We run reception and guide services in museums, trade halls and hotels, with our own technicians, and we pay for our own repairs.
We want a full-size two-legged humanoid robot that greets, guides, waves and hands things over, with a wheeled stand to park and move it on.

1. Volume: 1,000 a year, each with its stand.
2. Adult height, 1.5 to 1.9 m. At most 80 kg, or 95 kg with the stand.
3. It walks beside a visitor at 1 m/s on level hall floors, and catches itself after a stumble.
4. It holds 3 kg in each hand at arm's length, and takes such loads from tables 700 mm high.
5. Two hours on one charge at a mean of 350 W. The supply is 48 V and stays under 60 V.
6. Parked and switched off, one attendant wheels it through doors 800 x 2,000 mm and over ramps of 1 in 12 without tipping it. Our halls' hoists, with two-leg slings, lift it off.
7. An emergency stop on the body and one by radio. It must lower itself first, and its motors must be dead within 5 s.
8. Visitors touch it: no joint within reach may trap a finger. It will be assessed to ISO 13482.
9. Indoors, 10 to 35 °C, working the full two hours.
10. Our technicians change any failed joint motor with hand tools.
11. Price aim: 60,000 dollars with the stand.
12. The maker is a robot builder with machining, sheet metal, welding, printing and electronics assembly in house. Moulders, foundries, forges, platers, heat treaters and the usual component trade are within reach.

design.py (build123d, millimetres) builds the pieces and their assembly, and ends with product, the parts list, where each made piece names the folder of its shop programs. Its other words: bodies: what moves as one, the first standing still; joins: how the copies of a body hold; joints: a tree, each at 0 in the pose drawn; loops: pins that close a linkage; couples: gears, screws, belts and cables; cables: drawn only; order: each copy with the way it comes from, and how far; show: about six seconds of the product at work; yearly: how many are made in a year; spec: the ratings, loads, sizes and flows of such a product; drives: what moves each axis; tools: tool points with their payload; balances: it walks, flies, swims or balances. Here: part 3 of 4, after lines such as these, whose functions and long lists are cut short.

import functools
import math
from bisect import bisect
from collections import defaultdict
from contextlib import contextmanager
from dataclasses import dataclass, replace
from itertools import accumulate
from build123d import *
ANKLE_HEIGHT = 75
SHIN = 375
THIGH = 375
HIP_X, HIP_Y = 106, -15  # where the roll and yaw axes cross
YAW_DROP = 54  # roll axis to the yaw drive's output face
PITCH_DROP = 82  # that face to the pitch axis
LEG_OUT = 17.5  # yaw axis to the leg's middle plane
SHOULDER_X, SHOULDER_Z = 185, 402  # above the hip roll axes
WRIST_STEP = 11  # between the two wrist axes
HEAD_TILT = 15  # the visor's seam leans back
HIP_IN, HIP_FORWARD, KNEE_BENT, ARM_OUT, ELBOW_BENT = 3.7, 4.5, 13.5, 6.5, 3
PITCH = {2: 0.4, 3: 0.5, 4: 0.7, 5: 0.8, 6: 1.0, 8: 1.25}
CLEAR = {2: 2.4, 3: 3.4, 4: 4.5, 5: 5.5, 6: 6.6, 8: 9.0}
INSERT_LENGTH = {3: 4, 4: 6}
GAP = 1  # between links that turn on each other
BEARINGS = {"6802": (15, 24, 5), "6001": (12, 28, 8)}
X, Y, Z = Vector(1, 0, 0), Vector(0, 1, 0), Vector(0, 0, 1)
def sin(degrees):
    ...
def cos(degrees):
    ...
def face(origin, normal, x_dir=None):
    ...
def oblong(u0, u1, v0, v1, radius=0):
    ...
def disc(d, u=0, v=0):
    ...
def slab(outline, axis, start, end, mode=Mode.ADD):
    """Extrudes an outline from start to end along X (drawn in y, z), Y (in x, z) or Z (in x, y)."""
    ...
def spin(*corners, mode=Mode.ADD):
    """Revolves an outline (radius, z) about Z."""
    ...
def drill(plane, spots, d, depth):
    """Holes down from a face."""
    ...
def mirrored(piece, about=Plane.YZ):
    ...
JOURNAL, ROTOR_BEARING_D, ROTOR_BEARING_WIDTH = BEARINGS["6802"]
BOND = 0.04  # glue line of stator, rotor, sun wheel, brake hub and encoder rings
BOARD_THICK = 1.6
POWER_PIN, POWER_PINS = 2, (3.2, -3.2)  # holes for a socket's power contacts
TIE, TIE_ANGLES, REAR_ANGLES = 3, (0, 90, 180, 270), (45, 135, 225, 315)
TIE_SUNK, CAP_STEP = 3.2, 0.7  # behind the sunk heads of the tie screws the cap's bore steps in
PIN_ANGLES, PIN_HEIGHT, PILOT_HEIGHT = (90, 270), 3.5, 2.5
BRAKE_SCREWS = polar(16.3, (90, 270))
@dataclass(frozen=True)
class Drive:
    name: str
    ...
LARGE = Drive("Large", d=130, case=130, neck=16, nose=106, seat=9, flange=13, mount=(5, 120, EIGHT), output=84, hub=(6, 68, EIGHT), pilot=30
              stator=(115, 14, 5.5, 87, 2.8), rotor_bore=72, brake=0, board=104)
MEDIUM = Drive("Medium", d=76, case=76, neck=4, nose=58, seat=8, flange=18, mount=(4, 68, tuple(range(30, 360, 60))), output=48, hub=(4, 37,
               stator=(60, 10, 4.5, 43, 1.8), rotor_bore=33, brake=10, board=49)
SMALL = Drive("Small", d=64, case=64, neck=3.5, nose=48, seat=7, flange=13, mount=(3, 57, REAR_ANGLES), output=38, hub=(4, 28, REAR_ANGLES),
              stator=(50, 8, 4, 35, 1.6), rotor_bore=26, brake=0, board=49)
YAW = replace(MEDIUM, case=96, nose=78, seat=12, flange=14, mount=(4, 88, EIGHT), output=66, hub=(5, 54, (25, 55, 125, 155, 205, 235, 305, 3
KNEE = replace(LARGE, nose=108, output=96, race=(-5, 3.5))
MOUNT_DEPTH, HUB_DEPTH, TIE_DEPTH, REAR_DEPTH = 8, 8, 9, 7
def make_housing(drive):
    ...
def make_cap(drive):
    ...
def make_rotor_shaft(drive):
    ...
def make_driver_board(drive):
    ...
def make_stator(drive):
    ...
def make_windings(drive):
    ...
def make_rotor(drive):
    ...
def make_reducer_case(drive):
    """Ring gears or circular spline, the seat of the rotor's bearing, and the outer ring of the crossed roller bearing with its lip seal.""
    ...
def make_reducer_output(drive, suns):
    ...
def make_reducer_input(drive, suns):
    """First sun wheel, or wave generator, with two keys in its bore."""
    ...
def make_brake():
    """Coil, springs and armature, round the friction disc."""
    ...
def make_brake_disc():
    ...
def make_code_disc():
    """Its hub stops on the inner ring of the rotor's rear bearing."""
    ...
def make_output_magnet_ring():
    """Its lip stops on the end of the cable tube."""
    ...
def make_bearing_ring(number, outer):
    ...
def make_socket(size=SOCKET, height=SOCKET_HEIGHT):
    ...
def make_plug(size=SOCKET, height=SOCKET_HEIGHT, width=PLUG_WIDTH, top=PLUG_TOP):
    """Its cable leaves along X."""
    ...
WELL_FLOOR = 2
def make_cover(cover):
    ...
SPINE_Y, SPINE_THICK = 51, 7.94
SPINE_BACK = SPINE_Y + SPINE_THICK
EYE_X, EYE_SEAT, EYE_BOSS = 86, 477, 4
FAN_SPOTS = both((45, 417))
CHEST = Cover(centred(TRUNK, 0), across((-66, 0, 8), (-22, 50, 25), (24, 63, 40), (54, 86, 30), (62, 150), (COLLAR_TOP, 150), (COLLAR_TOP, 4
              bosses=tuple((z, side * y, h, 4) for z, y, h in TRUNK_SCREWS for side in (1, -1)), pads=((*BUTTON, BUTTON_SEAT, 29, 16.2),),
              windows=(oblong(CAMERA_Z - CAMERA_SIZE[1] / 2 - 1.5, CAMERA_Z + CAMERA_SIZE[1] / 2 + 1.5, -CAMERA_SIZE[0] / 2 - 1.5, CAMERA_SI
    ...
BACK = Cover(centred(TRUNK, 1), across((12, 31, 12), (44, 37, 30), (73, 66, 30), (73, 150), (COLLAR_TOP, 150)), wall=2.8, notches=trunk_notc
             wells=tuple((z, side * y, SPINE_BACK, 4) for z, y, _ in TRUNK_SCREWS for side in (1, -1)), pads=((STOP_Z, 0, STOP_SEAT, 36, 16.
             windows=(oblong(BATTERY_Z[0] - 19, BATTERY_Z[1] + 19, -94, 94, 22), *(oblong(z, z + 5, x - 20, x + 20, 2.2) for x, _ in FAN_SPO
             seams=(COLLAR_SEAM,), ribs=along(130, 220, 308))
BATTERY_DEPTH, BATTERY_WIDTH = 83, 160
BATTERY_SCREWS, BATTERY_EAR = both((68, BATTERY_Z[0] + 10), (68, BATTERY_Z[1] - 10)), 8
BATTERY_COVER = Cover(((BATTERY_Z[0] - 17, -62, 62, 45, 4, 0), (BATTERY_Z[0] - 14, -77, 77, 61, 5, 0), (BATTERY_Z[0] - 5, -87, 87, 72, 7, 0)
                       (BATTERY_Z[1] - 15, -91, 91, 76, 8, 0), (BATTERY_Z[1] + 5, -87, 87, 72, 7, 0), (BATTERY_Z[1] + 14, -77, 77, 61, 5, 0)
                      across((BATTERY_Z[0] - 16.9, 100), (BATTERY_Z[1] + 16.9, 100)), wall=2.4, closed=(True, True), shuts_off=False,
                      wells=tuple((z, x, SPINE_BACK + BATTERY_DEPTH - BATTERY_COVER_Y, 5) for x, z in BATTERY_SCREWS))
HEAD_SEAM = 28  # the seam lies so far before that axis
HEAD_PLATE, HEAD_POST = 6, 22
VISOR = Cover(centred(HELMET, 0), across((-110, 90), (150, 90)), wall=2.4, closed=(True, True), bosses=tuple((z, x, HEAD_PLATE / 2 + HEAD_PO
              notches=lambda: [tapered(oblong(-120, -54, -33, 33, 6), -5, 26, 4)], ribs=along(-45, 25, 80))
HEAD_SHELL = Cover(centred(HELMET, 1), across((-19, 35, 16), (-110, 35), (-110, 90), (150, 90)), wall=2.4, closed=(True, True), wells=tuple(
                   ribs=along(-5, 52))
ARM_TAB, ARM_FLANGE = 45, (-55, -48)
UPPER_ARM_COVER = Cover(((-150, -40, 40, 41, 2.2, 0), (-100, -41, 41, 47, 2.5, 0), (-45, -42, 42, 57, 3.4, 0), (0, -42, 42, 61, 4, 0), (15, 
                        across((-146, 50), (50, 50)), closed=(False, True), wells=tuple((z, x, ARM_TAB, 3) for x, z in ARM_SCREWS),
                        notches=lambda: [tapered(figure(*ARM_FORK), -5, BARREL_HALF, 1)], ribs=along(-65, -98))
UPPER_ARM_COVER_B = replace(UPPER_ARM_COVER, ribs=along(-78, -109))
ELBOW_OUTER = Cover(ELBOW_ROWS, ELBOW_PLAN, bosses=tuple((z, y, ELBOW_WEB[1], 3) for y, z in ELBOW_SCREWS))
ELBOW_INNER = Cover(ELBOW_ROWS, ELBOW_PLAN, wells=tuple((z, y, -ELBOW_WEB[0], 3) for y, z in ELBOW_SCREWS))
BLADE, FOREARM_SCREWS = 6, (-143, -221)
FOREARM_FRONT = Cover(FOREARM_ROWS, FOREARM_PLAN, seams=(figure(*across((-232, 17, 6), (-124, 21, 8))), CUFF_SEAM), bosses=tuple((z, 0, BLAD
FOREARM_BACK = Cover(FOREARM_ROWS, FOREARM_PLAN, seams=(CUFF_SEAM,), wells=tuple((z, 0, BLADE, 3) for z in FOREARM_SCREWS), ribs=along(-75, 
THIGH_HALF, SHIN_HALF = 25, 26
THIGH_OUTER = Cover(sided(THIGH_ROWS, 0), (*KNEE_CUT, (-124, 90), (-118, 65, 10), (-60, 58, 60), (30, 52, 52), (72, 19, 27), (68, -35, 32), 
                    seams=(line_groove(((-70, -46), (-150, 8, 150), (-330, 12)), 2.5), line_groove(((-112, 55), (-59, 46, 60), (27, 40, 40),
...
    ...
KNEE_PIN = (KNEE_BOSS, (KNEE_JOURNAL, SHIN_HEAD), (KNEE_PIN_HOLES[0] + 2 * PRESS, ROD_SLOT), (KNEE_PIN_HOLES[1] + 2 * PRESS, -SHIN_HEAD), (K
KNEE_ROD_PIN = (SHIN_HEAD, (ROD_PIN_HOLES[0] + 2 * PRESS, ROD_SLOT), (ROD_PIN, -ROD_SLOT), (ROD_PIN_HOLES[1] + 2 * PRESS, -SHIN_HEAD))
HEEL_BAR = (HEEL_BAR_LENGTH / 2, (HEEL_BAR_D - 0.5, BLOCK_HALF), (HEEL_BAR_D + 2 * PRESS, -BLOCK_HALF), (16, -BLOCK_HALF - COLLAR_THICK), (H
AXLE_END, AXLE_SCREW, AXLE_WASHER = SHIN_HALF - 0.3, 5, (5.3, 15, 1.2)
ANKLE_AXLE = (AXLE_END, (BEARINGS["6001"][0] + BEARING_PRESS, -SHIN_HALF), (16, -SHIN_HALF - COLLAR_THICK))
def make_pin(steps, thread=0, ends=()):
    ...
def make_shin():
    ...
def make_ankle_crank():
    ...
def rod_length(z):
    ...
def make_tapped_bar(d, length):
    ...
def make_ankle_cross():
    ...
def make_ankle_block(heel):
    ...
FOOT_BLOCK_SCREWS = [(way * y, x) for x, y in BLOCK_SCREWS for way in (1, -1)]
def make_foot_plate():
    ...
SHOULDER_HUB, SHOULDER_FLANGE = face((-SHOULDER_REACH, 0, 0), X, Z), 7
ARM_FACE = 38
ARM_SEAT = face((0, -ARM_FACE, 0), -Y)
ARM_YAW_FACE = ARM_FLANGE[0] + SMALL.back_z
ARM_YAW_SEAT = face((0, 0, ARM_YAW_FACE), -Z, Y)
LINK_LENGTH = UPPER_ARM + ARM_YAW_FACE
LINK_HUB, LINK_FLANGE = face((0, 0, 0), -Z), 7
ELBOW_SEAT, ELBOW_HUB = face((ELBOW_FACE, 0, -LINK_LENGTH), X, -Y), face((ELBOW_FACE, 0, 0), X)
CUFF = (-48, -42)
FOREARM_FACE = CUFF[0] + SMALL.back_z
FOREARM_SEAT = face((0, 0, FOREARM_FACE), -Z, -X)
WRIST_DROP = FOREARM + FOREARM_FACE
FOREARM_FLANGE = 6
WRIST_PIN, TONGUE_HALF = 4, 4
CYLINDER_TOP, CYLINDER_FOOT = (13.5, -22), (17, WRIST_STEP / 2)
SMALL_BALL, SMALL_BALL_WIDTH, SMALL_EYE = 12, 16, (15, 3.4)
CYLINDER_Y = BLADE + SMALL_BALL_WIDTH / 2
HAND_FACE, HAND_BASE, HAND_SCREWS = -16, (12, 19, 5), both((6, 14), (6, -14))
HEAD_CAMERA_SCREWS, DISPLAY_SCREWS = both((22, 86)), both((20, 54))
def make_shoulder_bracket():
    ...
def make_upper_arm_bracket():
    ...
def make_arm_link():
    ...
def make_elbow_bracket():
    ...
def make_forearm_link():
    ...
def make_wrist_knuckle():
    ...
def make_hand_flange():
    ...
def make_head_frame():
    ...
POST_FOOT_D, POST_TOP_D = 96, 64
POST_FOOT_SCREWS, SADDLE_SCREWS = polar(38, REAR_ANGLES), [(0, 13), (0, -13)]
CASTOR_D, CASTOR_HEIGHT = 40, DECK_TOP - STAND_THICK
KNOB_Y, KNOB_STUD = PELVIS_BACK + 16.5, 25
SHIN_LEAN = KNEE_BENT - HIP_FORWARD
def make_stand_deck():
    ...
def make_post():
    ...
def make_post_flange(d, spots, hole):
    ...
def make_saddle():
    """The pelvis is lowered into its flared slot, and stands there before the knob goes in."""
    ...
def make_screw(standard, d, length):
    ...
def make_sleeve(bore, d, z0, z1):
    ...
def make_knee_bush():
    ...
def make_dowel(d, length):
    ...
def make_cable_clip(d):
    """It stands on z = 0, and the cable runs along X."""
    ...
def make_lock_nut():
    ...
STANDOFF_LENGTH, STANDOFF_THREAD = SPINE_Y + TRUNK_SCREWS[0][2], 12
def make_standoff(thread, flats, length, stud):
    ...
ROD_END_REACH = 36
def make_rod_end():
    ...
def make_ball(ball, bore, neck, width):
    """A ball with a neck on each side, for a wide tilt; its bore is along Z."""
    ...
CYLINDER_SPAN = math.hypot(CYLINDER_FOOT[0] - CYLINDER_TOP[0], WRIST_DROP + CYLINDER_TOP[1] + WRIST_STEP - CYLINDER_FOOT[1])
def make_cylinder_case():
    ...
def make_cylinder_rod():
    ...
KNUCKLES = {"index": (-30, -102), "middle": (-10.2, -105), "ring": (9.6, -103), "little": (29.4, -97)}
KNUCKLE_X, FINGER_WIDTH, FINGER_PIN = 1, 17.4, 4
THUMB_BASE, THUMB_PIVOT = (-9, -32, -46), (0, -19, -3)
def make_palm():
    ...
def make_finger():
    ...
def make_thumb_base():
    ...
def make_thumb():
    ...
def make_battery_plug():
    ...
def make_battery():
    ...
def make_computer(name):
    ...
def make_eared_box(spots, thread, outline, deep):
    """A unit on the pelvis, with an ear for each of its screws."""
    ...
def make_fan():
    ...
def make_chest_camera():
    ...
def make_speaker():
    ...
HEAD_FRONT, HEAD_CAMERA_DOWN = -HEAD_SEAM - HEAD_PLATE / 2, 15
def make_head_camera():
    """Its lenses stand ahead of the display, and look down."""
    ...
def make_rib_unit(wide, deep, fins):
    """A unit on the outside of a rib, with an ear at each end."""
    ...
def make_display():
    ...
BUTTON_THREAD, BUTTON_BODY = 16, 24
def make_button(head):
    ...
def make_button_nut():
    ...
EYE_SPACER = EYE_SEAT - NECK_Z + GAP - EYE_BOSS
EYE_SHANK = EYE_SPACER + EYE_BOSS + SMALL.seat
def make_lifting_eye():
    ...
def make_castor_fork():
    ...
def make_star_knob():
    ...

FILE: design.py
def make_castor_wheel():
    with BuildPart() as wheel:
        spin((3.05, -10), (12, -10), (12, -9), (CASTOR_D / 2, -9, 4), (CASTOR_D / 2, 9, 4), (12, 9), (12, 10), (3.05, 10))
    return wheel.part


def make_power_board():
    with BuildPart() as board:
        slab(oblong(-POWER_BOARD[0] / 2, POWER_BOARD[0] / 2, -POWER_BOARD[1] / 2, POWER_BOARD[1] / 2), Z, 0, BOARD_THICK)
        drill(Plane.XY.offset(BOARD_THICK), POWER_BOARD_HOLES, 3.2, BOARD_THICK)
        drill(Plane.XY.offset(BOARD_THICK), [(x, y + pin) for x, y in POWER_SOCKETS.values() for pin in POWER_PINS], POWER_PIN, BOARD_THICK)
        drill(Plane.XY.offset(BOARD_THICK), [(MAIN_SPOT[0], MAIN_SPOT[1] + pin) for pin in MAIN_PINS], MAIN_PIN, BOARD_THICK)
    return board.part


# ---------------------------------------------------------------- the list of pieces
MAKERS, PIECES = {}, {}
SATIN, GLOSS, ANODISED = "#302e36 paint", "#08080a paint", "#18181c anodised"
HARD, LIGHT = "aluminium 7075-T6", "aluminium 6061-T6"


def made(name, material, finish, maker, *sizes):
    MAKERS[name] = functools.partial(maker, *sizes)
    PIECES[name] = {"folder": name.lower().replace(" ", "_"), "material": material, "finish": finish}


def bought(name, label, maker, *sizes, **facts):
    MAKERS[name] = functools.partial(maker, *sizes)
    PIECES[name] = {"bought": label, **facts}
    return name


def threads(plane, spots, d, depth, male=False, pitch=None):
    return [{"male": male, "d": d, "pitch": pitch or PITCH[d], "from": plane.from_local_coords((*spot, 0)), "to": plane.from_local_coords((*spot, -depth))} for spot in spots]


def make_other_cover(cover):
    return mirrored(make_cover(cover), Plane.XZ)

@dataclass(frozen=True)
class Gearing:
    name: str
    drive: Drive
    ratio: int
    rated: float
    peak: float
    speed: float
    grams: tuple  # case, output and input, all of steel
    tilt: int  # N m that its output bearing carries in running, and three times that at rest
    suns: tuple = ()  # of its planetary stages
    static: int = 0  # kN, the static load rating of an output bearing that carries a crank

    label = property(lambda s: f"{'three-stage planetary' if s.suns else 'strain wave'} reducer {s.drive.case} x {-s.drive.neck_z:g}, {abs(s.ratio)} to 1, {s.peak} N m peak, hollow, "
                               f"with lip seal and crossed roller output bearing for {s.tilt} N m of tilt" + (f", static rating {s.static} kN" if s.static else ""))


HIP_GEAR = Gearing("Hip reducer", LARGE, 30, 82, 231, 600, (1040, 950, 5), 300, (20, 39, 64))  # 4 x 3 x 2.5
KNEE_GEAR = Gearing("Knee reducer", KNEE, 48, 130, 370, 375, (935, 1035, 5), 600, (20, 26, 48), 41)  # 4 x 4 x 3
YAW_GEAR = Gearing("Yaw reducer", YAW, -100, 36, 100, 240, (725, 275, 64), 187)
WAVE_GEAR = Gearing("Strain wave reducer", MEDIUM, -100, 36, 100, 240, (390, 170, 64), 64)
SMALL_GEAR_GRAMS = (230, 102, 38)
ANKLE_GEAR = Gearing("Ankle reducer", SMALL, -120, 21.6, 60, 250, SMALL_GEAR_GRAMS, 37)
LIMB_GEAR = Gearing("Limb reducer", SMALL, -80, 14.4, 40, 375, SMALL_GEAR_GRAMS, 37)
LIGHT_GEAR = Gearing("Light reducer", SMALL, -30, 3.7, 10, 720, SMALL_GEAR_GRAMS, 37)
MOTORS = {LARGE: ("2.9 N m at 21 A, 8.2 N m peak at 59 A, 3000 rpm", 307, 290, 205), MEDIUM: ("0.5 N m at 5.5 A, 1.4 N m peak at 15.5 A, 4000 rpm", 68, 70, 54),
          SMALL: ("0.25 N m at 3.4 A, 0.7 N m peak at 9.5 A, 5000 rpm", 40, 43, 32)}

for size, (rating, iron, copper, magnets) in MOTORS.items():
    motor = f"frameless torque motor {size.stator[0]} x {size.stator[1]}, bore {size.rotor_bore}, 48 V, {rating}"
    made(f"{size.name} drive housing", LIGHT, ANODISED, make_housing, size)
    made(f"{size.name} drive cap", LIGHT, ANODISED, make_cap, size)
    made(f"{size.name} rotor shaft", HARD, "aluminium", make_rotor_shaft, size)
    bought(f"{size.name} stator", motor, make_stator, size, material="laminated silicon steel", finish="steel", grams=iron)
    bought(f"{size.name} windings", motor, make_windings, size, material="copper, potted", finish="copper", grams=copper)
    bought(f"{size.name} rotor", motor, make_rotor, size, material="steel ring with neodymium magnets", finish="nickel", grams=magnets)
for gear in (HIP_GEAR, KNEE_GEAR, YAW_GEAR, WAVE_GEAR, ANKLE_GEAR, LIMB_GEAR, LIGHT_GEAR):
    size = gear.drive
    bought(f"{gear.name} case", gear.label, make_reducer_case, size, material="alloy steel", finish="blackened steel", grams=gear.grams[0],
           threads=threads(Plane.XY.offset(size.seat_z), size.mount_spots, size.mount[0], MOUNT_DEPTH) + threads(face((0, 0, size.front_z), -Z), size.tie_spots, TIE, TIE_DEPTH))
    bought(f"{gear.name} output", gear.label, make_reducer_output, size, gear.suns, material="bearing steel", finish="bright steel", grams=gear.grams[1], threads=threads(Plane.XY, size.hub_spots, size.hub[0], HUB_DEPTH))
    bought(f"{gear.name} input", gear.label, make_reducer_input, size, gear.suns, material="alloy steel", finish="grey steel", grams=gear.grams[2])
made("Large driver board", "FR4", "green", make_driver_board, LARGE)
made("Small driver board", "FR4", "green", make_driver_board, SMALL)
made("Power board", "FR4", "green", make_power_board)
CONNECTOR = "keyed latching connector, 2 power and 2 signal contacts, 60 V 30 A"
bought("Socket", f"board socket of a {CONNECTOR}", make_socket, material="PA6", finish="#c9a227 plastic", grams=0.8)
bought("Plug", f"slim angled plug of a {CONNECTOR}", make_plug, material="PA6", finish="black plastic", grams=1.3)
bought("Terminator plug", f"CAN terminator 120 ohm in the plug of a {CONNECTOR}", make_plug, material="PA6", finish="black plastic", grams=1.3)
MAIN_CONNECTOR = "keyed two-pole power connector, 60 V 90 A"
bought("Main socket", f"board socket of a {MAIN_CONNECTOR}", make_socket, MAIN_SOCKET, MAIN_HEIGHT, material="PA6", finish="#c9a227 plastic", grams=4)
bought("Main plug", f"plug of a {MAIN_CONNECTOR}", make_plug, MAIN_SOCKET, MAIN_HEIGHT, MAIN_SOCKET[1], 2 * MAIN_HEIGHT, material="PA6", finish="#c9a227 plastic", grams=8)
BRAKE = "spring-applied brake 0.8 N m, 48 V 5 W, bore 17.5 with two flats, 50 x 10"
bought("Brake", BRAKE, make_brake, material="steel", finish="zinc steel", grams=75, threads=threads(face((0, 0, MEDIUM.wall_z), -Z), BRAKE_SCREWS, 2, 5.5))
bought("Brake disc", BRAKE, make_brake_disc, material="steel", finish="#6b4a2b plastic", grams=15)
bought("Motor encoder ring", "reflective optical absolute code disc 26 on a hub, bore 15", make_code_disc, material="aluminium", finish="aluminium", grams=1.7)
bought("Output encoder ring", "magnetic encoder ring 17 x 2.8, bore 12 with a lip, diametral, 1.2 T", make_output_magnet_ring, material="sintered neodymium", finish="nickel", grams=2.5)
for number in BEARINGS:
    bought(f"Bearing {number} inner ring", f"BEARING {number}", make_bearing_ring, number, False)
    bought(f"Bearing {number} outer ring", f"BEARING {number}", make_bearing_ring, number, True)

made("Pelvis", HARD, ANODISED, make_pelvis)
made("Spine", LIGHT, ANODISED, make_spine)
made("Spine rib", LIGHT, ANODISED, make_spine_rib)
made("Left shoulder plate", LIGHT, ANODISED, make_shoulder_plate)
made("Right shoulder plate", LIGHT, ANODISED, lambda: mirrored(make_shoulder_plate()))
made("Neck deck", HARD, ANODISED, make_neck_deck)
made("Hip roll bracket", HARD, ANODISED, make_hip_roll_bracket)
made("Hip yaw bracket", HARD, ANODISED, make_hip_yaw_bracket)
for half, way in (("outer", 1), ("inner", -1)):
    made(f"Left {half} thigh", HARD, ANODISED, make_thigh_half, way)
    made(f"Right {half} thigh", HARD, ANODISED, lambda way: mirrored(make_thigh_half(way)), way)
made("Knee crank", "alloy steel 42CrMo4", "blackened steel", make_knee_crank)
made("Knee rod", "structural steel S355", "blackened steel", make_knee_rod)
made("Knee pin", "alloy steel 42CrMo4", "steel", make_pin, KNEE_PIN)
made("Knee rod pin", "alloy steel 42CrMo4", "steel", make_pin, KNEE_ROD_PIN)
made("Left shin", HARD, ANODISED, make_shin)
made("Right shin", HARD, ANODISED, lambda: mirrored(make_shin()))
made("Ankle crank", HARD, ANODISED, make_ankle_crank)
made("Long ankle rod", "stainless steel 303", "stainless steel", make_tapped_bar, ROD_D, rod_length(ANKLE_DRIVES[0][0]))
made("Short ankle rod", "stainless steel 303", "stainless steel", make_tapped_bar, ROD_D, rod_length(ANKLE_DRIVES[1][0]))
made("Heel bar", "stainless steel 303", "stainless steel", make_pin, HEEL_BAR, 6, (HEEL_BAR_LENGTH / 2, -HEEL_BAR_LENGTH / 2))
made("Ankle axle", "alloy steel 42CrMo4", "blackened steel", make_pin, ANKLE_AXLE, AXLE_SCREW, (AXLE_END,))
made("Ankle cross", "alloy steel 42CrMo4", "blackened steel", make_ankle_cross)
made("Toe block", HARD, ANODISED, make_ankle_block, False)
made("Heel block", HARD, ANODISED, make_ankle_block, True)
made("Foot plate", HARD, ANODISED, make_foot_plate)
made("Shoulder bracket", LIGHT, ANODISED, make_shoulder_bracket)
made("Upper arm bracket", HARD, ANODISED, make_upper_arm_bracket)
made("Arm link", HARD, ANODISED, make_arm_link)
made("Elbow bracket", LIGHT, ANODISED, make_elbow_bracket)
made("Forearm link", HARD, ANODISED, make_forearm_link)
made("Wrist knuckle", "phosphor bronze", "bronze", make_wrist_knuckle)
made("Hand flange", HARD, ANODISED, make_hand_flange)
made("Head frame", LIGHT, ANODISED, make_head_frame)
STAND_PAINT, POST_PAINT = "#3c3f44 paint", "#18181c paint"
made("Stand deck", "mild steel S235", STAND_PAINT, make_stand_deck)
made("Post", "mild steel S235", POST_PAINT, make_post)
made("Post foot", "mild steel S235", POST_PAINT, make_post_flange, POST_FOOT_D, POST_FOOT_SCREWS, CLEAR[6])
made("Post top", "mild steel S235", POST_PAINT, make_post_flange, POST_TOP_D, SADDLE_SCREWS, 8)
made("Saddle", LIGHT, ANODISED, make_saddle)

for title, cover in (("Chest", CHEST), ("Back", BACK), ("Battery cover", BATTERY_COVER), ("Forearm front cover", FOREARM_FRONT), ("Forearm back cover", FOREARM_BACK), ("Shoe", SHOE)):
    made(title, "PC-ABS V0" if cover in (CHEST, BACK, BATTERY_COVER) else "PC-ABS", SATIN, make_cover, cover)
made("Visor", "PC", "#08080a plastic", make_cover, VISOR)  # smoked, so that camera and display work through it
made("Head shell", "PC-ABS", GLOSS, make_cover, HEAD_SHELL)
made("Shoulder cover", "PC-ABS", SATIN, make_shoulder_cover)
made("Hip cover", "PC-ABS", GLOSS, make_hip_cover)
made("Sole", "rubber NR", "black rubber", make_sole)
made("Upper arm cover A", "PC-ABS", SATIN, make_cover, UPPER_ARM_COVER)  # left back and right front
made("Upper arm cover B", "PC-ABS", SATIN, make_other_cover, UPPER_ARM_COVER_B)
for limb, outer, inner in (("elbow", ELBOW_OUTER, ELBOW_INNER), ("thigh", THIGH_OUTER, THIGH_INNER), ("shin", SHIN_OUTER, SHIN_INNER)):
    made(f"Left outer {limb} cover", "PC-ABS", SATIN, make_cover, outer)
    made(f"Right outer {limb} cover", "PC-ABS", SATIN, make_other_cover, outer)
    made(f"Left inner {limb} cover", "PC-ABS", SATIN, make_other_cover, inner)
    made(f"Right inner {limb} cover", "PC-ABS", SATIN, make_cover, inner)

ROD_END = "rod end M6, male, bore 6, wide tilt 28 deg, 6 kN"
bought("Rod end", ROD_END, make_rod_end, material="stainless steel", finish="stainless steel", grams=16, threads=threads(Plane.XY.offset(-14), [(0, 0)], 6, ROD_END_REACH - 14, male=True))
bought("Rod end ball", ROD_END, make_ball, 15, 6.02, 8.5, BALL_WIDTH, material="bearing steel", finish="chrome", grams=9)
LEG_CABLE, SHIN_CABLE, ARM_CABLE, WRIST_CABLE, BATTERY_CABLE, DATA_CABLE, PHASE_LEAD, THIN_CABLE = 6, 5, 4, 3, 6, 3.4, 2.6, 2.4
for size in (SHIN_CABLE, WRIST_CABLE):
    bought(f"Cable clip {size}", f"self-adhesive cable clip 12 x 10, for {size} mm cable", make_cable_clip, size, material="PA6", finish="black plastic", grams=0.4)
bought("Cable bush", "rubber cable bush 16 x 12 x 4", make_sleeve, 12, SMALL.pilot - 2 * BOND, -4, 0, material="rubber EPDM", finish="black rubber", grams=0.3)
bought("Lock nut", "ISO4035 M6", make_lock_nut)
bought("Rod bush", "wrapped composite bush 16 x 18 x 10, ISO 3547, 250 MPa at rest, 140 running", make_sleeve, ROD_BUSH[0], ROD_BUSH[1] + BUSH_PRESS, -ROD_BUSH[2] / 2, ROD_BUSH[2] / 2,
       material="steel, bronze and PTFE", finish="bronze", grams=4)
bought("Knee bush", "flanged wrapped composite bush 20 x 23 x 11.5, ISO 3547, 250 MPa at rest, 140 running", make_knee_bush, material="steel, bronze and PTFE", finish="bronze", grams=11)
bought("Ankle spacer", "spacer ring 12.2 x 16 x 2, ground", make_sleeve, 12.2, 16, 0, SHIN_HALF - BEARINGS["6001"][2] - CROSS_HALF, material="steel", finish="bright steel", grams=1.3)
bought("Axle washer", "large washer 5.3 x 15 x 1.2, ISO 7093", make_sleeve, *AXLE_WASHER[:2], 0, AXLE_WASHER[2], material="steel", finish="blackened steel", grams=1.5)
CYLINDER = "linear servo actuator 14, 30 mm stroke, 150 N, 210 N peak, 35 mm/s, 48 V 0.6 A, with CAN driver, socket for its lead and ball eyes that tilt 50 deg"
bought("Wrist cylinder", CYLINDER, make_cylinder_case, material="aluminium", finish=ANODISED, grams=55)
bought("Wrist cylinder rod", CYLINDER, make_cylinder_rod, material="stainless steel", finish="stainless steel", grams=10)
bought("Wrist cylinder ball", CYLINDER, make_ball, SMALL_BALL, 3.02, 4.4, SMALL_BALL_WIDTH, material="bearing steel", finish="chrome", grams=6)
HAND = "dexterous hand, five digits, six servo actuators, 48 V 1 A, CAN with its terminator, socket for its lead"
HAND_THREADS = threads(Plane.XY.offset(HAND_FACE), HAND_SCREWS, 3, 8)
bought("Left palm", HAND, make_palm, material="aluminium and nylon", finish=SATIN, grams=400, threads=HAND_THREADS)
bought("Right palm", HAND, lambda: mirrored(make_palm()), material="aluminium and nylon", finish=SATIN, grams=400, threads=HAND_THREADS)
bought("Finger", HAND, make_finger, material="nylon", finish=SATIN, grams=22)
bought("Thumb base", HAND, make_thumb_base, material="aluminium", finish=SATIN, grams=25)
bought("Thumb", HAND, make_thumb, material="nylon", finish=SATIN, grams=28)
bought("Battery", "lithium battery pack 48 V 18.5 Ah, 888 Wh, 100 A peak, with protection, thermistor, 80 A fuse and a switched charging input", make_battery, material="lithium cells in a case", finish="#23407a plastic", grams=5800)
bought("Battery plug", "keyed battery plug with latch, 2 power and 2 charging contacts, 60 V 100 A", make_battery_plug, material="PA6", finish="#c9a227 plastic", grams=22)
bought("Motion computer", "embedded computer 12 V 35 W, six CAN ports", make_computer, "Motion computer", material="aluminium", finish="aluminium", grams=600)
bought("Perception computer", "embedded GPU computer 12 V 50 W", make_computer, "Perception computer", material="aluminium", finish="aluminium", grams=900)
bought("Inertial unit", "inertial measurement unit, 5 V", make_eared_box, IMU_SCREWS, 3, oblong(-11, 11, -36, -12, 2), 12, material="aluminium", finish="#c05a1e paint", grams=25)
bought("Contactor", "DC contactor 60 V 100 A, coil 12 V 3 W, with a mirror contact", make_eared_box, CONTACTOR_SCREWS, 4, disc(38, 0, 34), 46, material="PBT", finish="#d8d8d0 plastic", grams=190)
bought("Stop relay", "radio emergency stop receiver and safety relay, 12 V: two channels, wired stop input, contactor feedback, reset, warning contact and 3 s off-delay", lambda: mirrored(make_rib_unit(44, 22, 0)),
       material="PC", finish="#e0b000 plastic", grams=85)
bought("Braking resistor", "aluminium-housed resistor 2.2 ohm 50 W, 1.2 kJ in a second", make_rib_unit, 28, 16, 4, material="aluminium", finish="#c9a227 anodised", grams=55)
bought("Fan", "axial fan 40 x 40 x 10, 12 V 1 W, 11 m3/h", make_fan, material="PBT", finish="black plastic", grams=14)
bought("Chest camera", "depth camera 96 x 16, USB, 5 V 2 W", make_chest_camera, material="aluminium and glass", finish=GLOSS, grams=70, threads=threads(Plane.XY.offset(NECK_Z - GAP + 7), CAMERA_SCREWS, 3, 7))
bought("Speaker", "boxed loudspeaker with microphone array, USB, 5 V 3 W", make_speaker, material="ABS", finish="black plastic", grams=60)
bought("Head camera", "stereo camera 84 x 22 on its tilt mount, field 90 x 65 deg, USB, 5 V 2 W", make_head_camera, material="aluminium and glass", finish="aluminium", grams=72, threads=threads(front(HEAD_FRONT - 7), HEAD_CAMERA_SCREWS, 3, 7))
bought("Display", "display module 76 x 76, USB, 5 V 1 W", make_display, material="glass", finish="#10243c plastic", grams=70, threads=threads(front(HEAD_FRONT - 7), DISPLAY_SCREWS, 3, 7))
for title, label, finish, top in (
        ("Stop button", "emergency stop button 16 mm, 30 mm head, twist release, two NC contacts, 24 V 1 A", "red plastic", ((11, 0), (11, 4), (7, 4), (7, 9), (15, 9), (15, 13), (11, 17), (0, 18))),
        ("Power button", "momentary panel push button 16 mm, 26 mm bezel, 60 V 1 A", SATIN, ((13, 0), (13, 2), (11.5, 3.2), (10, 3.2), (10, 2.4), (0, 2.4))),
        ("Charging socket", "keyed panel socket 16 mm, 2 shrouded contacts, 60 V 7 A", "black plastic", ((10, 0), (10, 2), (6, 2), (6, -7), (0, -7)))):
    bought(title, label, make_button, top, material="PA6", finish=finish, grams=20, threads=threads(Plane.XY, [(0, 0)], BUTTON_THREAD, 10, male=True, pitch=1))
bought("Panel nut", "panel nut M16 x 1", make_button_nut, material="brass", finish="nickel", grams=3, threads=threads(Plane.XY.offset(-WELL_FLOOR), [(0, 0)], BUTTON_THREAD, 3, pitch=1))
for title, metal, grams, (size, flats, length, stud) in (("Standoff", "aluminium", 11, (4, 7, STANDOFF_LENGTH, INSERT_LENGTH[4])), ("Battery standoff", "steel", 51, (5, 10, BATTERY_DEPTH - BATTERY_EAR, 15))):
    bought(title, f"hexagon standoff M{size} x {length}, male and female", make_standoff, size, flats, length, stud, material=metal, finish=metal, grams=grams,
           threads=threads(Plane.XY, [(0, 0)], size, stud, male=True) + threads(Plane.XY.offset(length), [(0, 0)], size, STANDOFF_THREAD))
bought("Board spacer", "spacer sleeve 3.2 x 6 x 6", make_sleeve, 3.2, 6, 0, POWER_BOARD_LIFT, material="PA6", finish="white plastic", grams=0.2)
bought("Eye spacer", "spacer sleeve 8.4 x 20 x 24", make_sleeve, 8.4, 20, -EYE_SPACER, 0, material="aluminium", finish=ANODISED, grams=20)
bought("Lifting eye", "eye bolt M8 x 35, 140 kg, stainless A2", make_lifting_eye, material="stainless steel", finish="stainless steel", grams=60, threads=threads(Plane.XY, [(0, 0)], 8, EYE_SHANK, male=True))
bought("Parking knob", "star knob 40 with stud M8 x 25, DIN 6336", make_star_knob, material="PA6 and steel", finish="black plastic", grams=35, threads=threads(Plane.XY, [(0, 0)], 8, KNOB_STUD, male=True))
CASTOR = "swivel castor 40 x 18 with total brake, plate 50 x 50, 50 kg"
bought("Castor fork", CASTOR, make_castor_fork, material="steel", finish="zinc steel", grams=110)
bought("Castor wheel", CASTOR, make_castor_wheel, material="rubber", finish="black rubber", grams=30)


# ---------------------------------------------------------------- where each piece goes, and in what order
PLACES, BODIES = defaultdict(list), defaultdict(list)
JOINS, JOINTS, LOOPS, COUPLES, DRIVES, TOOLS, CABLES = [], [], [], [], [], [], []
ORDER = [[]]  # the steps of the robot, and of each group that is being built aside
SIDES = {1: "left", -1: "right"}
ARM_CLEAR = 20  # the parked arm swings out so far before its hand can close
THIGH_CLIPS, SHIN_CLIP, FOREARM_CLIP = ((12, -205), (12, -270)), (-9, -77), (-7, -80)
CAP, BUTTON_HEAD, SUNK_HEAD = "ISO4762", "ISO7380", "ISO10642"
LENGTHS = (4, 5, 6, 8, 10, 12, 14, 16, 18, 20, 22, 25, 30, 35, 40, 45, 50, 55, 60)


class Link:
    """A body with its frame. Sizes are given for the left side; on the right they are mirrored."""

    def __init__(self, name, frame, side=1):
        self.name, self.frame, self.side = name, frame, side

    def within(self, place):
        return Link(self.name, self.frame * (place.location if isinstance(place, Plane) else place), self.side)

    def point(self, *spot):
        p = (self.frame * Pos(*spot)).position
        return Vector(self.side * p.X, p.Y, p.Z)

    def way(self, direction):
        return self.point(*direction) - self.point(0, 0, 0)

    def put(self, piece, about=Y):
        """A copy of the piece in this frame; about is the axis along which the piece is its own mirror image, or its twin's."""
        x, z = (self.way(axis) * (self.side if about is axis else 1) for axis in (X, Z))
        PLACES[piece].append(Plane(self.point(0, 0, 0), x_dir=x, z_dir=z).location)
        BODIES[self.name].append(f"{piece}-{len(PLACES[piece])}")
        return BODIES[self.name][-1]

    def fit(self, piece, way, travel, about=Y):
        return step([self.put(piece, about)], self.way(way), travel)[0]

    def joint(self, name, moves, at, axis, angle=0, limits=None, kind="hinge", after=None):
        """The next link, on a joint that stands at angle in the pose; limits count from straight."""
        JOINTS.append({"name": name, "type": kind, "on": self.name, "moves": moves, "at": self.point(*at), "axis": self.way(axis) * (self.side if kind == "hinge" else 1)})
        if limits:
            JOINTS[-1]["range"] = [round(limit - angle, 1) for limit in limits]
        if after:
            JOINTS[-1]["after"] = after
        return Link(moves, self.frame * Pos(*at) * Location((0, 0, 0), axis, angle), self.side)

    def screws(self, plane, spots, thread, grip, deep, head=CAP, well=0):
        """Screws into a face, as long as the grip and the thread's depth allow. All but those of the covers go in with thread locker."""
        length = max(n for n in LENGTHS if n <= grip + deep)
        name = bought(f"{dict(ISO4762='Cap', ISO7380='Button', ISO10642='Countersunk')[head]} screw M{thread}x{length}", f"{head} M{thread}x{length}", make_screw, head, thread, length)
        here = self.within(plane)
        return step([here.within(Pos(*spot)).put(name) for spot in spots], [here.way(Z) * (length + well), Y * -150] if well else here.way(Z), length + 1)

    def dowel(self, plane, d, length, into, travel=None):
        name = bought(f"Pin {d}x{length}", f"hardened dowel pin {d} m6 x {length}, steel, ISO 8734", make_dowel, d, length, material="hardened steel", finish="bright steel")
        pin = self.within(plane).fit(name, -Z, travel or length + 2)
        join(pin, into, "press")
        return pin

    def loop(self, other, at, **kind):
        LOOPS.append({"between": [self.name, other.name], "at": self.point(*at), **kind})


def step(names, way, travel):
    """The copies come from the given way or, with a list of moves in its place, round a corner."""
    way_in = {"path": way} if isinstance(way, list) else {"from": way, "travel": travel}
    ORDER[-1].append({"put": names, **(way_in if ORDER[-1] else {})})
    return names


def join(first, second, kind):
    JOINS.append([first, second, kind])


@contextmanager
def aside(name, way, travel):
    """What is fitted inside is built on the bench, and then brought in as one."""
    ORDER.append([])
    yield
    steps = ORDER.pop()
    ORDER[-1].append({"group": name, "steps": steps})
    step(["@" + name], way, travel)


def bearing(number, inside, outside, way, travel):
    """Both rings of a bearing, each in the frame of its link."""
    return step([inside.put(f"Bearing {number} inner ring"), outside.put(f"Bearing {number} outer ring")], outside.way(way), travel)


MOTOR_OF, CYLINDERS = {}, {}


def connector(place, board, plug="Plug", socket="Socket"):
    base = place.fit(socket, Z, 12)
    join(base, board, "solder")
    join(place.fit(plug, Z, 12), base, "press")  # latched

def drive(joint, gear, carrier, seat, driven, hub, travel=40, by_cap=0, round_by=(), cover=None, last=False):
    """Builds a drive on the bench and screws it to its carrier: by the nose or, with by_cap as the flange's thickness, by its back."""
    size, case, output = gear.drive, carrier.within(seat), driven.within(hub)
    rotor = case.joint(f"{joint} rotor", f"{joint} rotor", (0, 0, 0), Z)
    sense = round(JOINTS[-1]["axis"].dot(next(j["axis"] for j in JOINTS if j["name"] == joint)))
    way = case.way(Z if by_cap else -Z)
    with aside(f"{joint} drive", [way * travel, *round_by] if round_by else way, travel):
        housing = case.fit(f"{size.name} drive housing", Z, 0)
        lift = Pos(0, 0, size.wall_z - ROTOR_BEARING_WIDTH)
        rear = bearing("6802", rotor.within(lift), case.within(lift), Z, 45)
        if size.brake:
            _, friction = step([case.put("Brake"), rotor.put("Brake disc")], case.way(Z), 40)
            case.screws(face((0, 0, size.room_z), -Z), BRAKE_SCREWS, 2, size.wall_z - size.room_z, 4)
        stator, _ = step([case.put(f"{size.name} stator"), case.put(f"{size.name} windings")], case.way(Z), 35)
        with aside(f"{joint} rotor set", case.way(Z), 50):
            shaft = rotor.fit(f"{size.name} rotor shaft", Z, 0)
            magnets = rotor.fit(f"{size.name} rotor", Z, 40)
            lift = Pos(0, 0, size.neck_z)
            fore = bearing("6802", rotor.within(lift), case.within(lift), Z, 15)
        ring_gear, flange, sun = step([case.put(f"{gear.name} case"), output.put(f"{gear.name} output"), rotor.put(f"{gear.name} input")], case.way(Z), 60)
        lift = Pos(0, 0, size.room_z)
        join(rotor.within(lift).fit("Motor encoder ring", -Z, 10), shaft, "glue")
        join(output.within(lift).fit("Output encoder ring", -Z, 10), flange, "glue")
        ledge = face((0, 0, size.board_z), -Z)
        with aside(f"{joint} driver", case.way(-Z), 10):
            board = case.within(ledge).fit("Large driver board" if size.large else "Small driver board", Z, 0)
            for end in (-1, 1):
                connector(case.within(ledge).within(Pos(end * size.plug_x, 0, BOARD_THICK) * Rot(Z=90 + 90 * end)), board, "Terminator plug" if last and end > 0 else "Plug")
        case.screws(ledge.offset(BOARD_THICK), size.board_spots, 2, BOARD_THICK, 4)
        case.fit(f"{size.name} drive cap", -Z, 15)
        case.screws(face((0, 0, size.back_z + TIE_SUNK), -Z), size.tie_spots, TIE, size.front_z - size.back_z - TIE_SUNK, TIE_DEPTH - 0.5)
        if cover:
            piece, wall, about = cover
            case.fit(piece, -Z, 90, about)
            case.screws(face((0, 0, size.back_z - wall), -Z), size.rear_spots, TIE, wall + size.rim_z - size.back_z, REAR_DEPTH - 1, BUTTON_HEAD)
    for first, second, kind in ((stator, housing, "glue"), (magnets, shaft, "glue"), (rear[0], shaft, "press"), (fore[0], shaft, "press"), (rear[1], housing, "press"), (sun, shaft, "glue")):
        join(first, second, kind)
    join(fore[1], ring_gear, "glue")  # anaerobic retaining compound: the reducer slides on by hand, and no force crosses the balls
    if size.brake:
        join(friction, shaft, "glue")  # the hub; the disc floats on it
    if by_cap:
        case.screws(face((0, 0, size.back_z - by_cap), -Z), size.rear_spots, TIE, by_cap + size.rim_z - size.back_z, REAR_DEPTH - 1)
    else:
        thread = size.mount[0]
        case.screws(Plane.XY.offset(-GAP - thread - 0.3), size.mount_spots, thread, size.seat - thread - 0.3, MOUNT_DEPTH - 1)
    COUPLES.append({"follows": f"{joint} rotor", "drive": joint, "ratio": gear.ratio * sense, "between": [sun, flange], "unit": True})
    MOTOR_OF[joint] = (case, size)
    return {"joint": joint, "by": [stator, magnets], "rated": gear.rated, "peak": gear.peak, "speed": gear.speed, "brake": bool(size.brake)}


def hub_screws(link, size, hub, thick, sunk=False):
    link.screws(hub.offset(thick), size.hub_spots, size.hub[0], thick, HUB_DEPTH - 0.5, SUNK_HEAD if sunk else CAP)


def bushed(link, piece, thick, travel):
    """A link that goes on a small drive's output, with a rubber bush where the cables leave its hub."""
    with aside(f"{link.name} link", link.way(-Z), travel):
        bone = link.fit(piece, Z, 0)
        join(link.within(Pos(0, 0, -PILOT_HEIGHT - 0.3)).fit("Cable bush", Z, 10), bone, "glue")
    hub_screws(link, SMALL, LINK_HUB, thick)
    return bone


def clips(link, bone, d, normal, *spots):
    for clip in step([link.within(face(spot, normal, Z)).put(f"Cable clip {d}") for spot in spots], link.way(normal), 10):
        join(clip, bone, "glue")


def inserts(link, spots, shell):
    for x, y, z, thread in spots:
        name = bought(f"Insert M{thread}", f"INSERT M{thread}x{INSERT_LENGTH[thread]}", make_sleeve, thread, thread + 1, -INSERT_LENGTH[thread], 0)
        join(link.within(face((x, y, z), -Z)).fit(name, Z, 10), shell, "press")  # knurled and set with heat


def cover_pair(link, pull, show, show_name, back, back_name, travel=70, well=0):
    """Two half covers on a link. Screws go in through the one at the back, and through the link into the other's inserts."""
    near, far = link.within(face((0, 0, 0), pull, Z)), link.within(face((0, 0, 0), -pull, Z))
    with aside(f"{link.name} cover", near.way(Z), travel):
        inserts(near, show.bosses, near.fit(show_name, Z, 0))
    far.fit(back_name, Z, travel)
    (_, _, floor, thread), boss = back.wells[0], show.bosses[0][2]
    far.screws(Plane.XY.offset(floor + WELL_FLOOR), [(x, -y) for x, y, _, _ in back.wells], thread, WELL_FLOOR + floor + boss, INSERT_LENGTH[thread] + 2, well=well)


def ankle_rod(shin, foot, z, side, tag):
    """A crank, and the rod from it to the heel. The crank's angle follows from the foot's pose."""
    lower = (shin.frame.inverse() * foot.frame * Pos(side * ROD_X, HEEL_LEVER, 0)).position
    y, drop = lower.Y, lower.Z - z
    k = (ANKLE_CRANK ** 2 + y ** 2 + drop ** 2 + (lower.X - side * ROD_X) ** 2 - (SHIN + z) ** 2) / (2 * ANKLE_CRANK)
    angle = math.degrees(math.atan2(drop, y) + math.acos(k / math.hypot(y, drop)))
    crank = shin.joint(f"{tag} crank", f"{tag} crank", (0, 0, z), X, angle)
    upper = Vector(side * ROD_X, ANKLE_CRANK * cos(angle), z + ANKLE_CRANK * sin(angle))
    crank.joint(f"{tag} rod", f"{tag} rod", (side * ROD_X, ANKLE_CRANK, 0), X, kind="ball")
    up = (upper - lower).normalized()
    rod = Link(f"{tag} rod", shin.frame * Plane(upper, x_dir=X - up * up.X, z_dir=up).location, shin.side)
    rod.loop(foot, (0, 0, -SHIN - z), type="ball")
    return crank, rod


def leg(trunk, side):
    name, title = SIDES[side], SIDES[side].title()
    hip = trunk.joint(f"{name} hip roll", f"{name} hip", (HIP_X, HIP_Y, 0), -Y, -HIP_IN, (-20, 40))
    fork = hip.joint(f"{name} hip yaw", f"{name} hip fork", (0, 0, -YAW_DROP), Z, 0, (-35, 35))
    thigh = fork.joint(f"{name} hip pitch", f"{name} thigh", (LEG_OUT, 0, -PITCH_DROP), -X, HIP_FORWARD, (-90, 90))
    shin = thigh.joint(f"{name} knee", f"{name} shin", (0, 0, -THIGH), X, KNEE_BENT, (0, 135))
    cross = shin.joint(f"{name} ankle pitch", f"{name} ankle cross", (0, 0, -SHIN), -X, SHIN_LEAN, (-50, 50))  # positive lifts the toe
    foot = cross.joint(f"{name} ankle roll", f"{name} foot", (0, 0, 0), -Y, HIP_IN, (-25, 25))
    crank = thigh.joint(f"{name} knee crank", f"{name} knee crank", (0, 0, 0), X, KNEE_BENT)
    rod = crank.joint(f"{name} knee rod", f"{name} knee rod", (0, *KNEE_LEVER), X, -KNEE_BENT)
    rod.loop(shin, (0, 0, -THIGH), axis=rod.way(X))

    DRIVES.append(drive(f"{name} hip roll", HIP_GEAR, trunk, ROLL_SEAT, hip, ROLL_HUB))
    hip.fit("Hip roll bracket", -Y, 30, X)
    hub_screws(hip, LARGE, ROLL_HUB, ROLL_DISC_THICK)
    DRIVES.append(drive(f"{name} hip yaw", YAW_GEAR, hip, YAW_SEAT, fork, YAW_HUB))
    fork.fit("Hip yaw bracket", -Z, 30)
    hub_screws(fork, YAW, YAW_HUB, YAW_FLANGE)
    DRIVES.append(drive(f"{name} hip pitch", HIP_GEAR, fork, PITCH_SEAT, thigh, PITCH_HUB, 18, round_by=(Z * -25, Y * -200), cover=("Hip cover", HIP_COVER_WALL, X)))

    def knee_bush(way, half):
        join(thigh.within(face((way * KNEE_HALF, 0, -THIGH), X * way)).fit("Knee bush", -Z, 30), half, "press")

    with aside(f"{name} inner thigh", thigh.way(X), 30):
        half = thigh.fit(f"{title} inner thigh", X, 0, X)
        knee_bush(-1, half)
        for y, z in THIGH_DOWELS:
            thigh.dowel(face((DOWEL_LENGTH / 2, y, z), -X), DOWEL, DOWEL_LENGTH, half)
    hub_screws(thigh, LARGE, PITCH_HUB, HUB_THICK, True)

    with aside(f"{name} lower leg", thigh.way(X), 60):
        bone = shin.fit(f"{title} shin", X, 0, X)
        join(shin.within(face((0, 0, 0), -X)).fit("Knee pin", -Z, 45), bone, "press")
        with aside(f"{name} knee rod", rod.way(Y), 60):
            bar = rod.within(face((0, 0, 0), X, -Z))
            link = bar.within(Pos(0, 0, -ROD_BELLY / 2)).fit("Knee rod", Z, 0)
            for bush in step([bar.within(Pos(x, 0, 0)).put("Rod bush") for x in (0, THIGH)], bar.way(-Z), 14):
                join(bush, link, "press")
        join(shin.within(face((0, *KNEE_LEVER), -X)).fit("Knee rod pin", -Z, 35), bone, "press")
        rods = []
        for (z, way), which, axis, other in zip(ANKLE_DRIVES, ("upper", "lower"), ("pitch", "roll"), ("roll", "pitch")):
            tag = f"{name} {which} ankle"
            arm, pushrod = ankle_rod(shin, foot, z, way, tag)
            hub = ankle_seat(0, way)
            motor = drive(f"{tag} crank", ANKLE_GEAR, shin, ankle_seat(z, way), arm, hub, 70, last=which == "lower")
            lever = (HEEL_LEVER if axis == "pitch" else ROD_X) / ANKLE_CRANK  # both drives work on each axis; torque and speed are those with the foot level
            DRIVES.append({**motor, "joint": f"{name} ankle {axis}", "with": f"{name} ankle {other}", "rated": round(2 * lever * ANKLE_GEAR.rated), "peak": round(2 * lever * ANKLE_GEAR.peak),
                           "speed": round(ANKLE_GEAR.speed / lever)})
            arm.within(hub).fit("Ankle crank", Z, 15)
            hub_screws(arm, SMALL, hub, CRANK_THICK, True)
            rods.append((arm, pushrod, z, way))
        with aside(f"{name} foot", shin.way(-Z), 60):
            spider = cross.within(face((0, 0, 0), Y)).fit("Ankle cross", Z, 0)
            for piece, way in (("Heel block", 1), ("Toe block", -1)):
                turn = Rot(Z=90 - 90 * way)
                with aside(f"{name} {piece.lower()}", foot.way(Y * way), 20):
                    block = foot.within(turn).fit(piece, Y, 0, X)
                    seat = face((0, way * CROSS_SHOULDER, 0), Y * way)
                    inner, outer = bearing("6001", cross.within(seat), foot.within(seat), -Z, 15)
                join(outer, block, "press")
                join(inner, spider, "press")
                heel = block if way > 0 else heel
            tread = foot.within(face((0, 0, SOLE_THICK - ANKLE_HEIGHT), Z, -Y))
            plate = tread.fit("Foot plate", -Z, 20)
            tread.screws(face((0, 0, 0), -Z), FOOT_BLOCK_SCREWS, 5, FOOT_PLATE_THICK, 9, SUNK_HEAD)
            with aside(f"{name} shoe", foot.way(Z), 90):
                inserts(tread, SHOE.bosses, tread.fit("Shoe", Z, 0))
            tread.screws(face((0, 0, 0), -Z), SHOE_SCREWS, 4, FOOT_PLATE_THICK, 6.5, SUNK_HEAD)
            join(tread.within(Pos(0, 0, -SOLE_THICK)).fit("Sole", -Z, 20), plate, "glue")
            join(foot.within(face((0, HEEL_LEVER, 0), -X)).fit("Heel bar", -Z, 60), heel, "press")

        def ankle_bearing(way, side):
            seat = face((side * (SHIN_HALF - BEARINGS["6001"][2]), 0, 0), X * side)
            inner, outer = bearing("6001", cross.within(seat), shin.within(Pos(0, 0, -SHIN)).within(seat), way, 55)
            join(outer, bone, "press")
            join(inner, axle, "press")

        # the screw in the axle's end clamps both inner rings, the spacers and the cross against its head
        inward = cross.within(face((0, 0, 0), -X))
        with aside(f"{name} ankle axle", shin.way(X), 60):
            axle = inward.fit("Ankle axle", Z, 0)
            ankle_bearing(-Z, 1)
            cross.within(face((CROSS_HALF, 0, 0), X)).fit("Ankle spacer", -Z, 50)
        join(axle, spider, "press")
        inward.within(Pos(0, 0, CROSS_HALF)).fit("Ankle spacer", Z, 15)
        ankle_bearing(Z, -1)
        inward.within(Pos(0, 0, SHIN_HALF)).fit("Axle washer", Z, 10)
        inward.screws(Plane.XY.offset(SHIN_HALF + AXLE_WASHER[2]), [(0, 0)], AXLE_SCREW, AXLE_WASHER[2], 11, BUTTON_HEAD)
        for (arm, pushrod, z, way), piece in zip(rods, ("Long ankle rod", "Short ankle rod")):
            balls = {arm: face((way * ROD_X, ANKLE_CRANK, 0), X * way), foot: face((way * ROD_X, HEEL_LEVER, 0), X * way)}
            with aside(f"{name} {piece.lower()}", shin.way(X * way), 25):
                pushrod.within(Pos(0, 0, ROD_START - SHIN - z)).fit(piece, Z, 0)
                for end, host in ((pushrod, arm), (pushrod.within(Pos(0, 0, -SHIN - z) * Rot(X=180)), foot)):
                    with aside(f"{name} {piece.lower()} end at {host.name}", end.way(Z), 15):
                        step([end.put("Rod end"), host.within(balls[host]).put("Rod end ball")], None, 0)
                        end.within(Pos(0, 0, -ROD_START)).fit("Lock nut", -Z, 15)
            arm.screws(balls[arm].offset(BALL_WIDTH / 2), [(0, 0)], 6, BALL_WIDTH, CRANK_THICK, BUTTON_HEAD)
            foot.screws(balls[foot].offset(BALL_WIDTH / 2), [(0, 0)], 6, BALL_WIDTH, 12, BUTTON_HEAD)

    with aside(f"{name} outer thigh", thigh.way(X), 40):
        half = thigh.fit(f"{title} outer thigh", X, 0, X)
        knee_bush(1, half)
        DRIVES.append({**drive(f"{name} knee crank", KNEE_GEAR, thigh, KNEE_SEAT, crank, CRANK_HUB), "joint": f"{name} knee"})
        crank.within(CRANK_HUB).fit("Knee crank", Z, 20)
        hub_screws(crank, LARGE, CRANK_HUB, HUB_THICK, True)
    thigh.screws(flank(10), THIGH_BOLTS, 5, 10, 11)
    clips(thigh, half, SHIN_CABLE, X, *((THIGH_HALF, *spot) for spot in THIGH_CLIPS))
    clips(shin, bone, SHIN_CABLE, X, (SHIN_HALF, *SHIN_CLIP))
    for limb, link, outer, inner in (("shin", shin, SHIN_OUTER, SHIN_INNER), ("thigh", thigh, THIGH_OUTER, THIGH_INNER)):
        cover_pair(link, X, outer, f"{title} outer {limb} cover", inner, f"{title} inner {limb} cover", 45, well=40 if limb == "shin" else 33)
    return hip, fork, thigh, shin


def hand(link, name):
    """A bought unit with its six actuators inside."""
    parts = [link.put(f"{name.title()} palm", X)]
    digits, clear = [], {f"{name} shoulder roll": ARM_CLEAR}
    for finger, (y, z) in KNUCKLES.items():
        digits.append((f"{name} {finger} finger", link.joint(f"{name} {finger} finger", f"{name} {finger} finger", (KNUCKLE_X, y, z), Y, 0, (0, 75), after=clear).put("Finger"), parts[0]))
    base = link.joint(f"{name} thumb swing", f"{name} thumb base", THUMB_BASE, -Z, 0, (0, 80))
    digits.append((f"{name} thumb swing", base.put("Thumb base", X), parts[0]))
    thumb = base.joint(f"{name} thumb", f"{name} thumb", THUMB_PIVOT, X, 0, (-25, 15))
    digits.append((f"{name} thumb", thumb.within(Rot(Z=90)).put("Thumb"), digits[-1][1]))
    for joint, moving, fixed in digits:
        DRIVES.append({"joint": joint, "by": [fixed, moving], "rated": 0.4, "peak": 0.8, "speed": 200})
    step(parts + [moving for _, moving, _ in digits], None, 0)
    TOOLS.append({"on": parts[0], "at": link.point(-25, 0, -75), "payload_kg": 3})


def arm(trunk, side):
    name = SIDES[side]
    shoulder = trunk.joint(f"{name} shoulder pitch", f"{name} shoulder", (SHOULDER_X, 0, SHOULDER_Z), -X, 0, (-60, 170))
    upper = shoulder.joint(f"{name} shoulder roll", f"{name} upper arm", (0, 0, 0), -Y, ARM_OUT, (0, 150))
    lower = upper.joint(f"{name} arm yaw", f"{name} lower upper arm", (0, 0, ARM_YAW_FACE), Z, 0, (-90, 90))
    elbow = lower.joint(f"{name} elbow", f"{name} elbow", (0, 0, -LINK_LENGTH), -X, ELBOW_BENT, (0, 130))
    forearm = elbow.joint(f"{name} forearm roll", f"{name} forearm", (0, 0, FOREARM_FACE), Z, 0, (-90, 90))
    knuckle = forearm.joint(f"{name} wrist pitch", f"{name} wrist", (0, 0, -WRIST_DROP), Y, 0, (-45, 45), after={f"{name} shoulder roll": ARM_CLEAR})
    palm = knuckle.joint(f"{name} wrist yaw", f"{name} hand", (0, 0, -WRIST_STEP), X, 0, (-45, 45))  # with the pitch it makes a cone, not a square

    DRIVES.append(drive(f"{name} shoulder pitch", WAVE_GEAR, trunk, SHOULDER_SEAT, shoulder, SHOULDER_HUB, 14, round_by=(Y * -200,)))
    shoulder.fit("Shoulder bracket", X, 30, Z)
    hub_screws(shoulder, MEDIUM, SHOULDER_HUB, SHOULDER_FLANGE)
    DRIVES.append(drive(f"{name} shoulder roll", WAVE_GEAR, shoulder, ARM_SEAT, upper, ARM_SEAT, 90, cover=("Shoulder cover", BARREL_WALL, Y)))
    with aside(f"{name} arm", upper.way(-Y), 60):
        upper.fit("Upper arm bracket", Z, 0, X)
        DRIVES.append(drive(f"{name} arm yaw", LIMB_GEAR, upper, ARM_YAW_SEAT, lower, LINK_HUB, by_cap=ARM_FLANGE[1] - ARM_FLANGE[0]))
        bushed(lower, "Arm link", LINK_FLANGE, 20)
        DRIVES.append(drive(f"{name} elbow", LIMB_GEAR, lower, ELBOW_SEAT, elbow, ELBOW_HUB))
        with aside(f"{name} forearm", elbow.way(X), 80):
            elbow.fit("Elbow bracket", Z, 0)
            DRIVES.append(drive(f"{name} forearm roll", LIGHT_GEAR, elbow, FOREARM_SEAT, forearm, LINK_HUB, by_cap=CUFF[1] - CUFF[0]))
            blade = bushed(forearm, "Forearm link", FOREARM_FLANGE, 20)
            clips(forearm, blade, WRIST_CABLE, Y, (FOREARM_CLIP[0], BLADE, FOREARM_CLIP[1]))
            with aside(f"{name} hand", palm.way(-Z), 30):
                hand(palm, name)
                flange = palm.fit("Hand flange", Z, 30)
                palm.screws(Plane.XY.offset(HAND_FACE + HAND_BASE[2]), HAND_SCREWS, 3, HAND_BASE[2], 6)
                knuckle.fit("Wrist knuckle", Z, 25)
                palm.dowel(face((-10, 0, 0), X), WRIST_PIN, 20, flange)
            forearm.dowel(face((0, -8, -WRIST_DROP), Y), WRIST_PIN, 16, blade)
            for way, which, axis, other, lever in ((-1, "front", "pitch", "yaw", CYLINDER_FOOT[0]), (1, "rear", "yaw", "pitch", CYLINDER_Y)):
                tag = f"{name} {which} wrist"
                top, foot = Vector(CYLINDER_TOP[0], way * CYLINDER_Y, CYLINDER_TOP[1]), Vector(CYLINDER_FOOT[0], way * CYLINDER_Y, CYLINDER_FOOT[1])
                forearm.joint(f"{tag} eye", f"{tag} cylinder", top, Y, kind="ball")
                case = Link(f"{tag} cylinder", forearm.frame * Plane(top, x_dir=Y, z_dir=top - foot + Z * (WRIST_DROP + WRIST_STEP)).location, side)
                ram = case.joint(f"{tag} stroke", f"{tag} rod", (0, 0, -CYLINDER_SPAN), Z, 0, (-15, 15), "slide")
                ram.loop(palm, (0, 0, 0), type="ball")
                balls = (forearm, face(top, Y * way)), (palm, face(foot, Y * way))
                unit = step([case.put("Wrist cylinder"), ram.put("Wrist cylinder rod"), *(host.within(plane).put("Wrist cylinder ball") for host, plane in balls)], forearm.way(Y * way), 25)
                for host, plane in balls:
                    host.screws(plane.offset(SMALL_BALL_WIDTH / 2), [(0, 0)], 3, SMALL_BALL_WIDTH, 5, BUTTON_HEAD)
                DRIVES.append({"joint": f"{name} wrist {axis}", "with": f"{name} wrist {other}", "by": unit[:2], "rated": round(2 * 0.150 * lever, 1), "peak": round(2 * 0.210 * lever, 1), "speed": round(2000 / lever)})
                CYLINDERS[tag] = case
        hub_screws(elbow, SMALL, ELBOW_HUB, CRANK_THICK, True)
        cover_pair(forearm.within(Pos(0, 0, -FOREARM_FACE)), -Y, FOREARM_FRONT, "Forearm front cover", FOREARM_BACK, "Forearm back cover", 45)
        cover_pair(lower.within(Pos(0, 0, -LINK_LENGTH)), X, ELBOW_OUTER, f"{name.title()} outer elbow cover", ELBOW_INNER, f"{name.title()} inner elbow cover", 45)
    hub_screws(upper, MEDIUM, ARM_SEAT, ARM_TAB - ARM_FACE)
    for way in (1, -1):
        half = upper.within(face((0, 0, 0), Y * way, Z))
        half.fit("Upper arm cover A" if way * side > 0 else "Upper arm cover B", Z, 70)
        half.screws(Plane.XY.offset(ARM_TAB + WELL_FLOOR), [spot[:2] for spot in UPPER_ARM_COVER.wells], 3, WELL_FLOOR, 6.5)
    return shoulder, upper, lower, elbow, forearm, palm


def head(trunk, neck):
    link = neck.within(Rot(X=180))
    skull = neck.joint("neck pitch", "head", (0, 0, LINK_LENGTH), X, 0, (-30, 30)).within(Rot(X=-HEAD_TILT))
    bushed(link, "Arm link", LINK_FLANGE, 60)
    DRIVES.append({**drive("neck pitch", LIGHT_GEAR, link, ELBOW_SEAT, skull, ELBOW_HUB, last=True), "speed": 360})
    with aside("head frame", X, 110):
        skull.fit("Head frame", X, 0)
        for piece, spots in (("Head camera", HEAD_CAMERA_SCREWS), ("Display", DISPLAY_SCREWS)):
            skull.fit(piece, -Y, 20)
            skull.screws(face((0, HEAD_FRONT + HEAD_PLATE, 0), Y), [(x, -z) for x, z in spots], 3, HEAD_PLATE, 6)
    hub_screws(skull, SMALL, ELBOW_HUB, CRANK_THICK, True)
    cover_pair(skull.within(Pos(0, -HEAD_SEAM, 0)), -Y, VISOR, "Visor", HEAD_SHELL, "Head shell", 110)
    return skull


def frame(halves):
    trunk, back = halves[1], face((0, SPINE_BACK, 0), Y)
    spine = trunk.within(front(SPINE_BACK)).fit("Spine", -Z, 0)
    for x, z in PELVIS_DOWELS:
        trunk.dowel(face((x, SPINE_BACK + DOWEL_PROUD, z), -Y), FRAME_DOWEL, FRAME_DOWEL_LENGTH, spine)
    for x, z in RIB_DOWELS + SHOULDER_DOWELS + DECK_DOWELS:
        trunk.dowel(face((x, SPINE_Y - DOWEL_PROUD, z), Y), FRAME_DOWEL, FRAME_DOWEL_LENGTH, spine)
    for shift in (0, -2 * RIB_X):
        trunk.within(Pos(shift, 0, 0)).fit("Spine rib", -Y, 30)
    trunk.screws(back, from_behind(RIB_SCREWS), 5, SPINE_THICK, 12.5, SUNK_HEAD)
    trunk.fit("Pelvis", Y, 30)
    trunk.screws(front(SPINE_Y), PELVIS_SCREWS, 6, SPINE_THICK, LARGE.seat)
    trunk.screws(face((0, PELVIS_BACK, 0), Y), from_behind(HORN_SCREWS), 6, PELVIS_BACK - SPINE_Y, 14)
    trunk.fit("Neck deck", -Y, 30)
    for side, half in halves.items():
        half.fit(f"{SIDES[side].title()} shoulder plate", -Y, 30, X)
        half.screws(flank(SHOULDER_FACE - GAP), [(y, NECK_DECK_Z) for y in DECK_END_SCREWS], 4, MEDIUM.seat, 9, SUNK_HEAD)
    trunk.screws(back, from_behind(SHOULDER_SCREWS + DECK_BACK_SCREWS), 4, SPINE_THICK, 9)


def electrics(trunk):
    holes = [(x, z + POWER_BOARD_Z) for x, z in POWER_BOARD_HOLES]
    step([trunk.within(front(SPINE_Y)).within(Pos(*spot)).put("Board spacer") for spot in holes], -Y, 15)
    with aside("power board", -Y, 30):
        board = trunk.within(POWER_BOARD_FACE.offset(-BOARD_THICK)).fit("Power board", Z, 0)
        for spot in POWER_SOCKETS.values():
            connector(trunk.within(POWER_BOARD_FACE).within(Pos(*spot) * Rot(Z=math.copysign(90, -spot[1]))), board)
        connector(trunk.within(POWER_BOARD_FACE).within(Pos(*MAIN_SPOT) * Rot(Z=90)), board, "Main plug", "Main socket")
    trunk.screws(front(SPINE_Y - POWER_BOARD_LIFT - BOARD_THICK), holes, 3, POWER_BOARD_LIFT + BOARD_THICK, 7)
    for name in COMPUTERS:
        trunk.fit(name, -Y, 40)
        trunk.screws(front(SPINE_Y - 3), computer_screws(name), 4, 3, 7.5)
    for piece, spots, thread in (("Inertial unit", IMU_SCREWS, 3), ("Contactor", CONTACTOR_SCREWS, 4)):
        trunk.fit(piece, -Y, 30)
        trunk.screws(front(PELVIS_Y - 3), spots, thread, 3, 8)
    for piece, half in zip(("Braking resistor", "Stop relay"), HALVES.values()):
        half.fit(piece, X, 20, X)
        half.screws(flank(RIB_X + RIB_THICK / 2 + 3), RIB_UNIT_SCREWS, 4, 3, 9)
    for x, z in FAN_SPOTS:
        fan = trunk.within(face((x, SPINE_BACK, z), Y))
        fan.fit("Fan", Z, 20)
        fan.screws(Plane.XY.offset(FAN_THICK), from_behind(FAN_HOLES), 3, FAN_THICK, 7)
    trunk.fit("Speaker", -Y, 40)
    trunk.fit("Chest camera", Z, 20)
    trunk.screws(face((0, 0, NECK_Z - GAP - SMALL.seat - 3), -Z), from_behind(CAMERA_SCREWS), 3, SMALL.seat + 3, 6)
    for piece in ("Eye spacer", "Lifting eye"):
        step([trunk.within(Pos(x, 0, EYE_SEAT) * Rot(Z=90 * (piece == "Eye spacer"))).put(piece) for x in (EYE_X, -EYE_X)], Z, 45)


def button(link, piece, pad):
    seat = link.within(Pos(*pad[:3]))
    seat.fit(piece, Z, 35)
    seat.fit("Panel nut", -Z, 30)
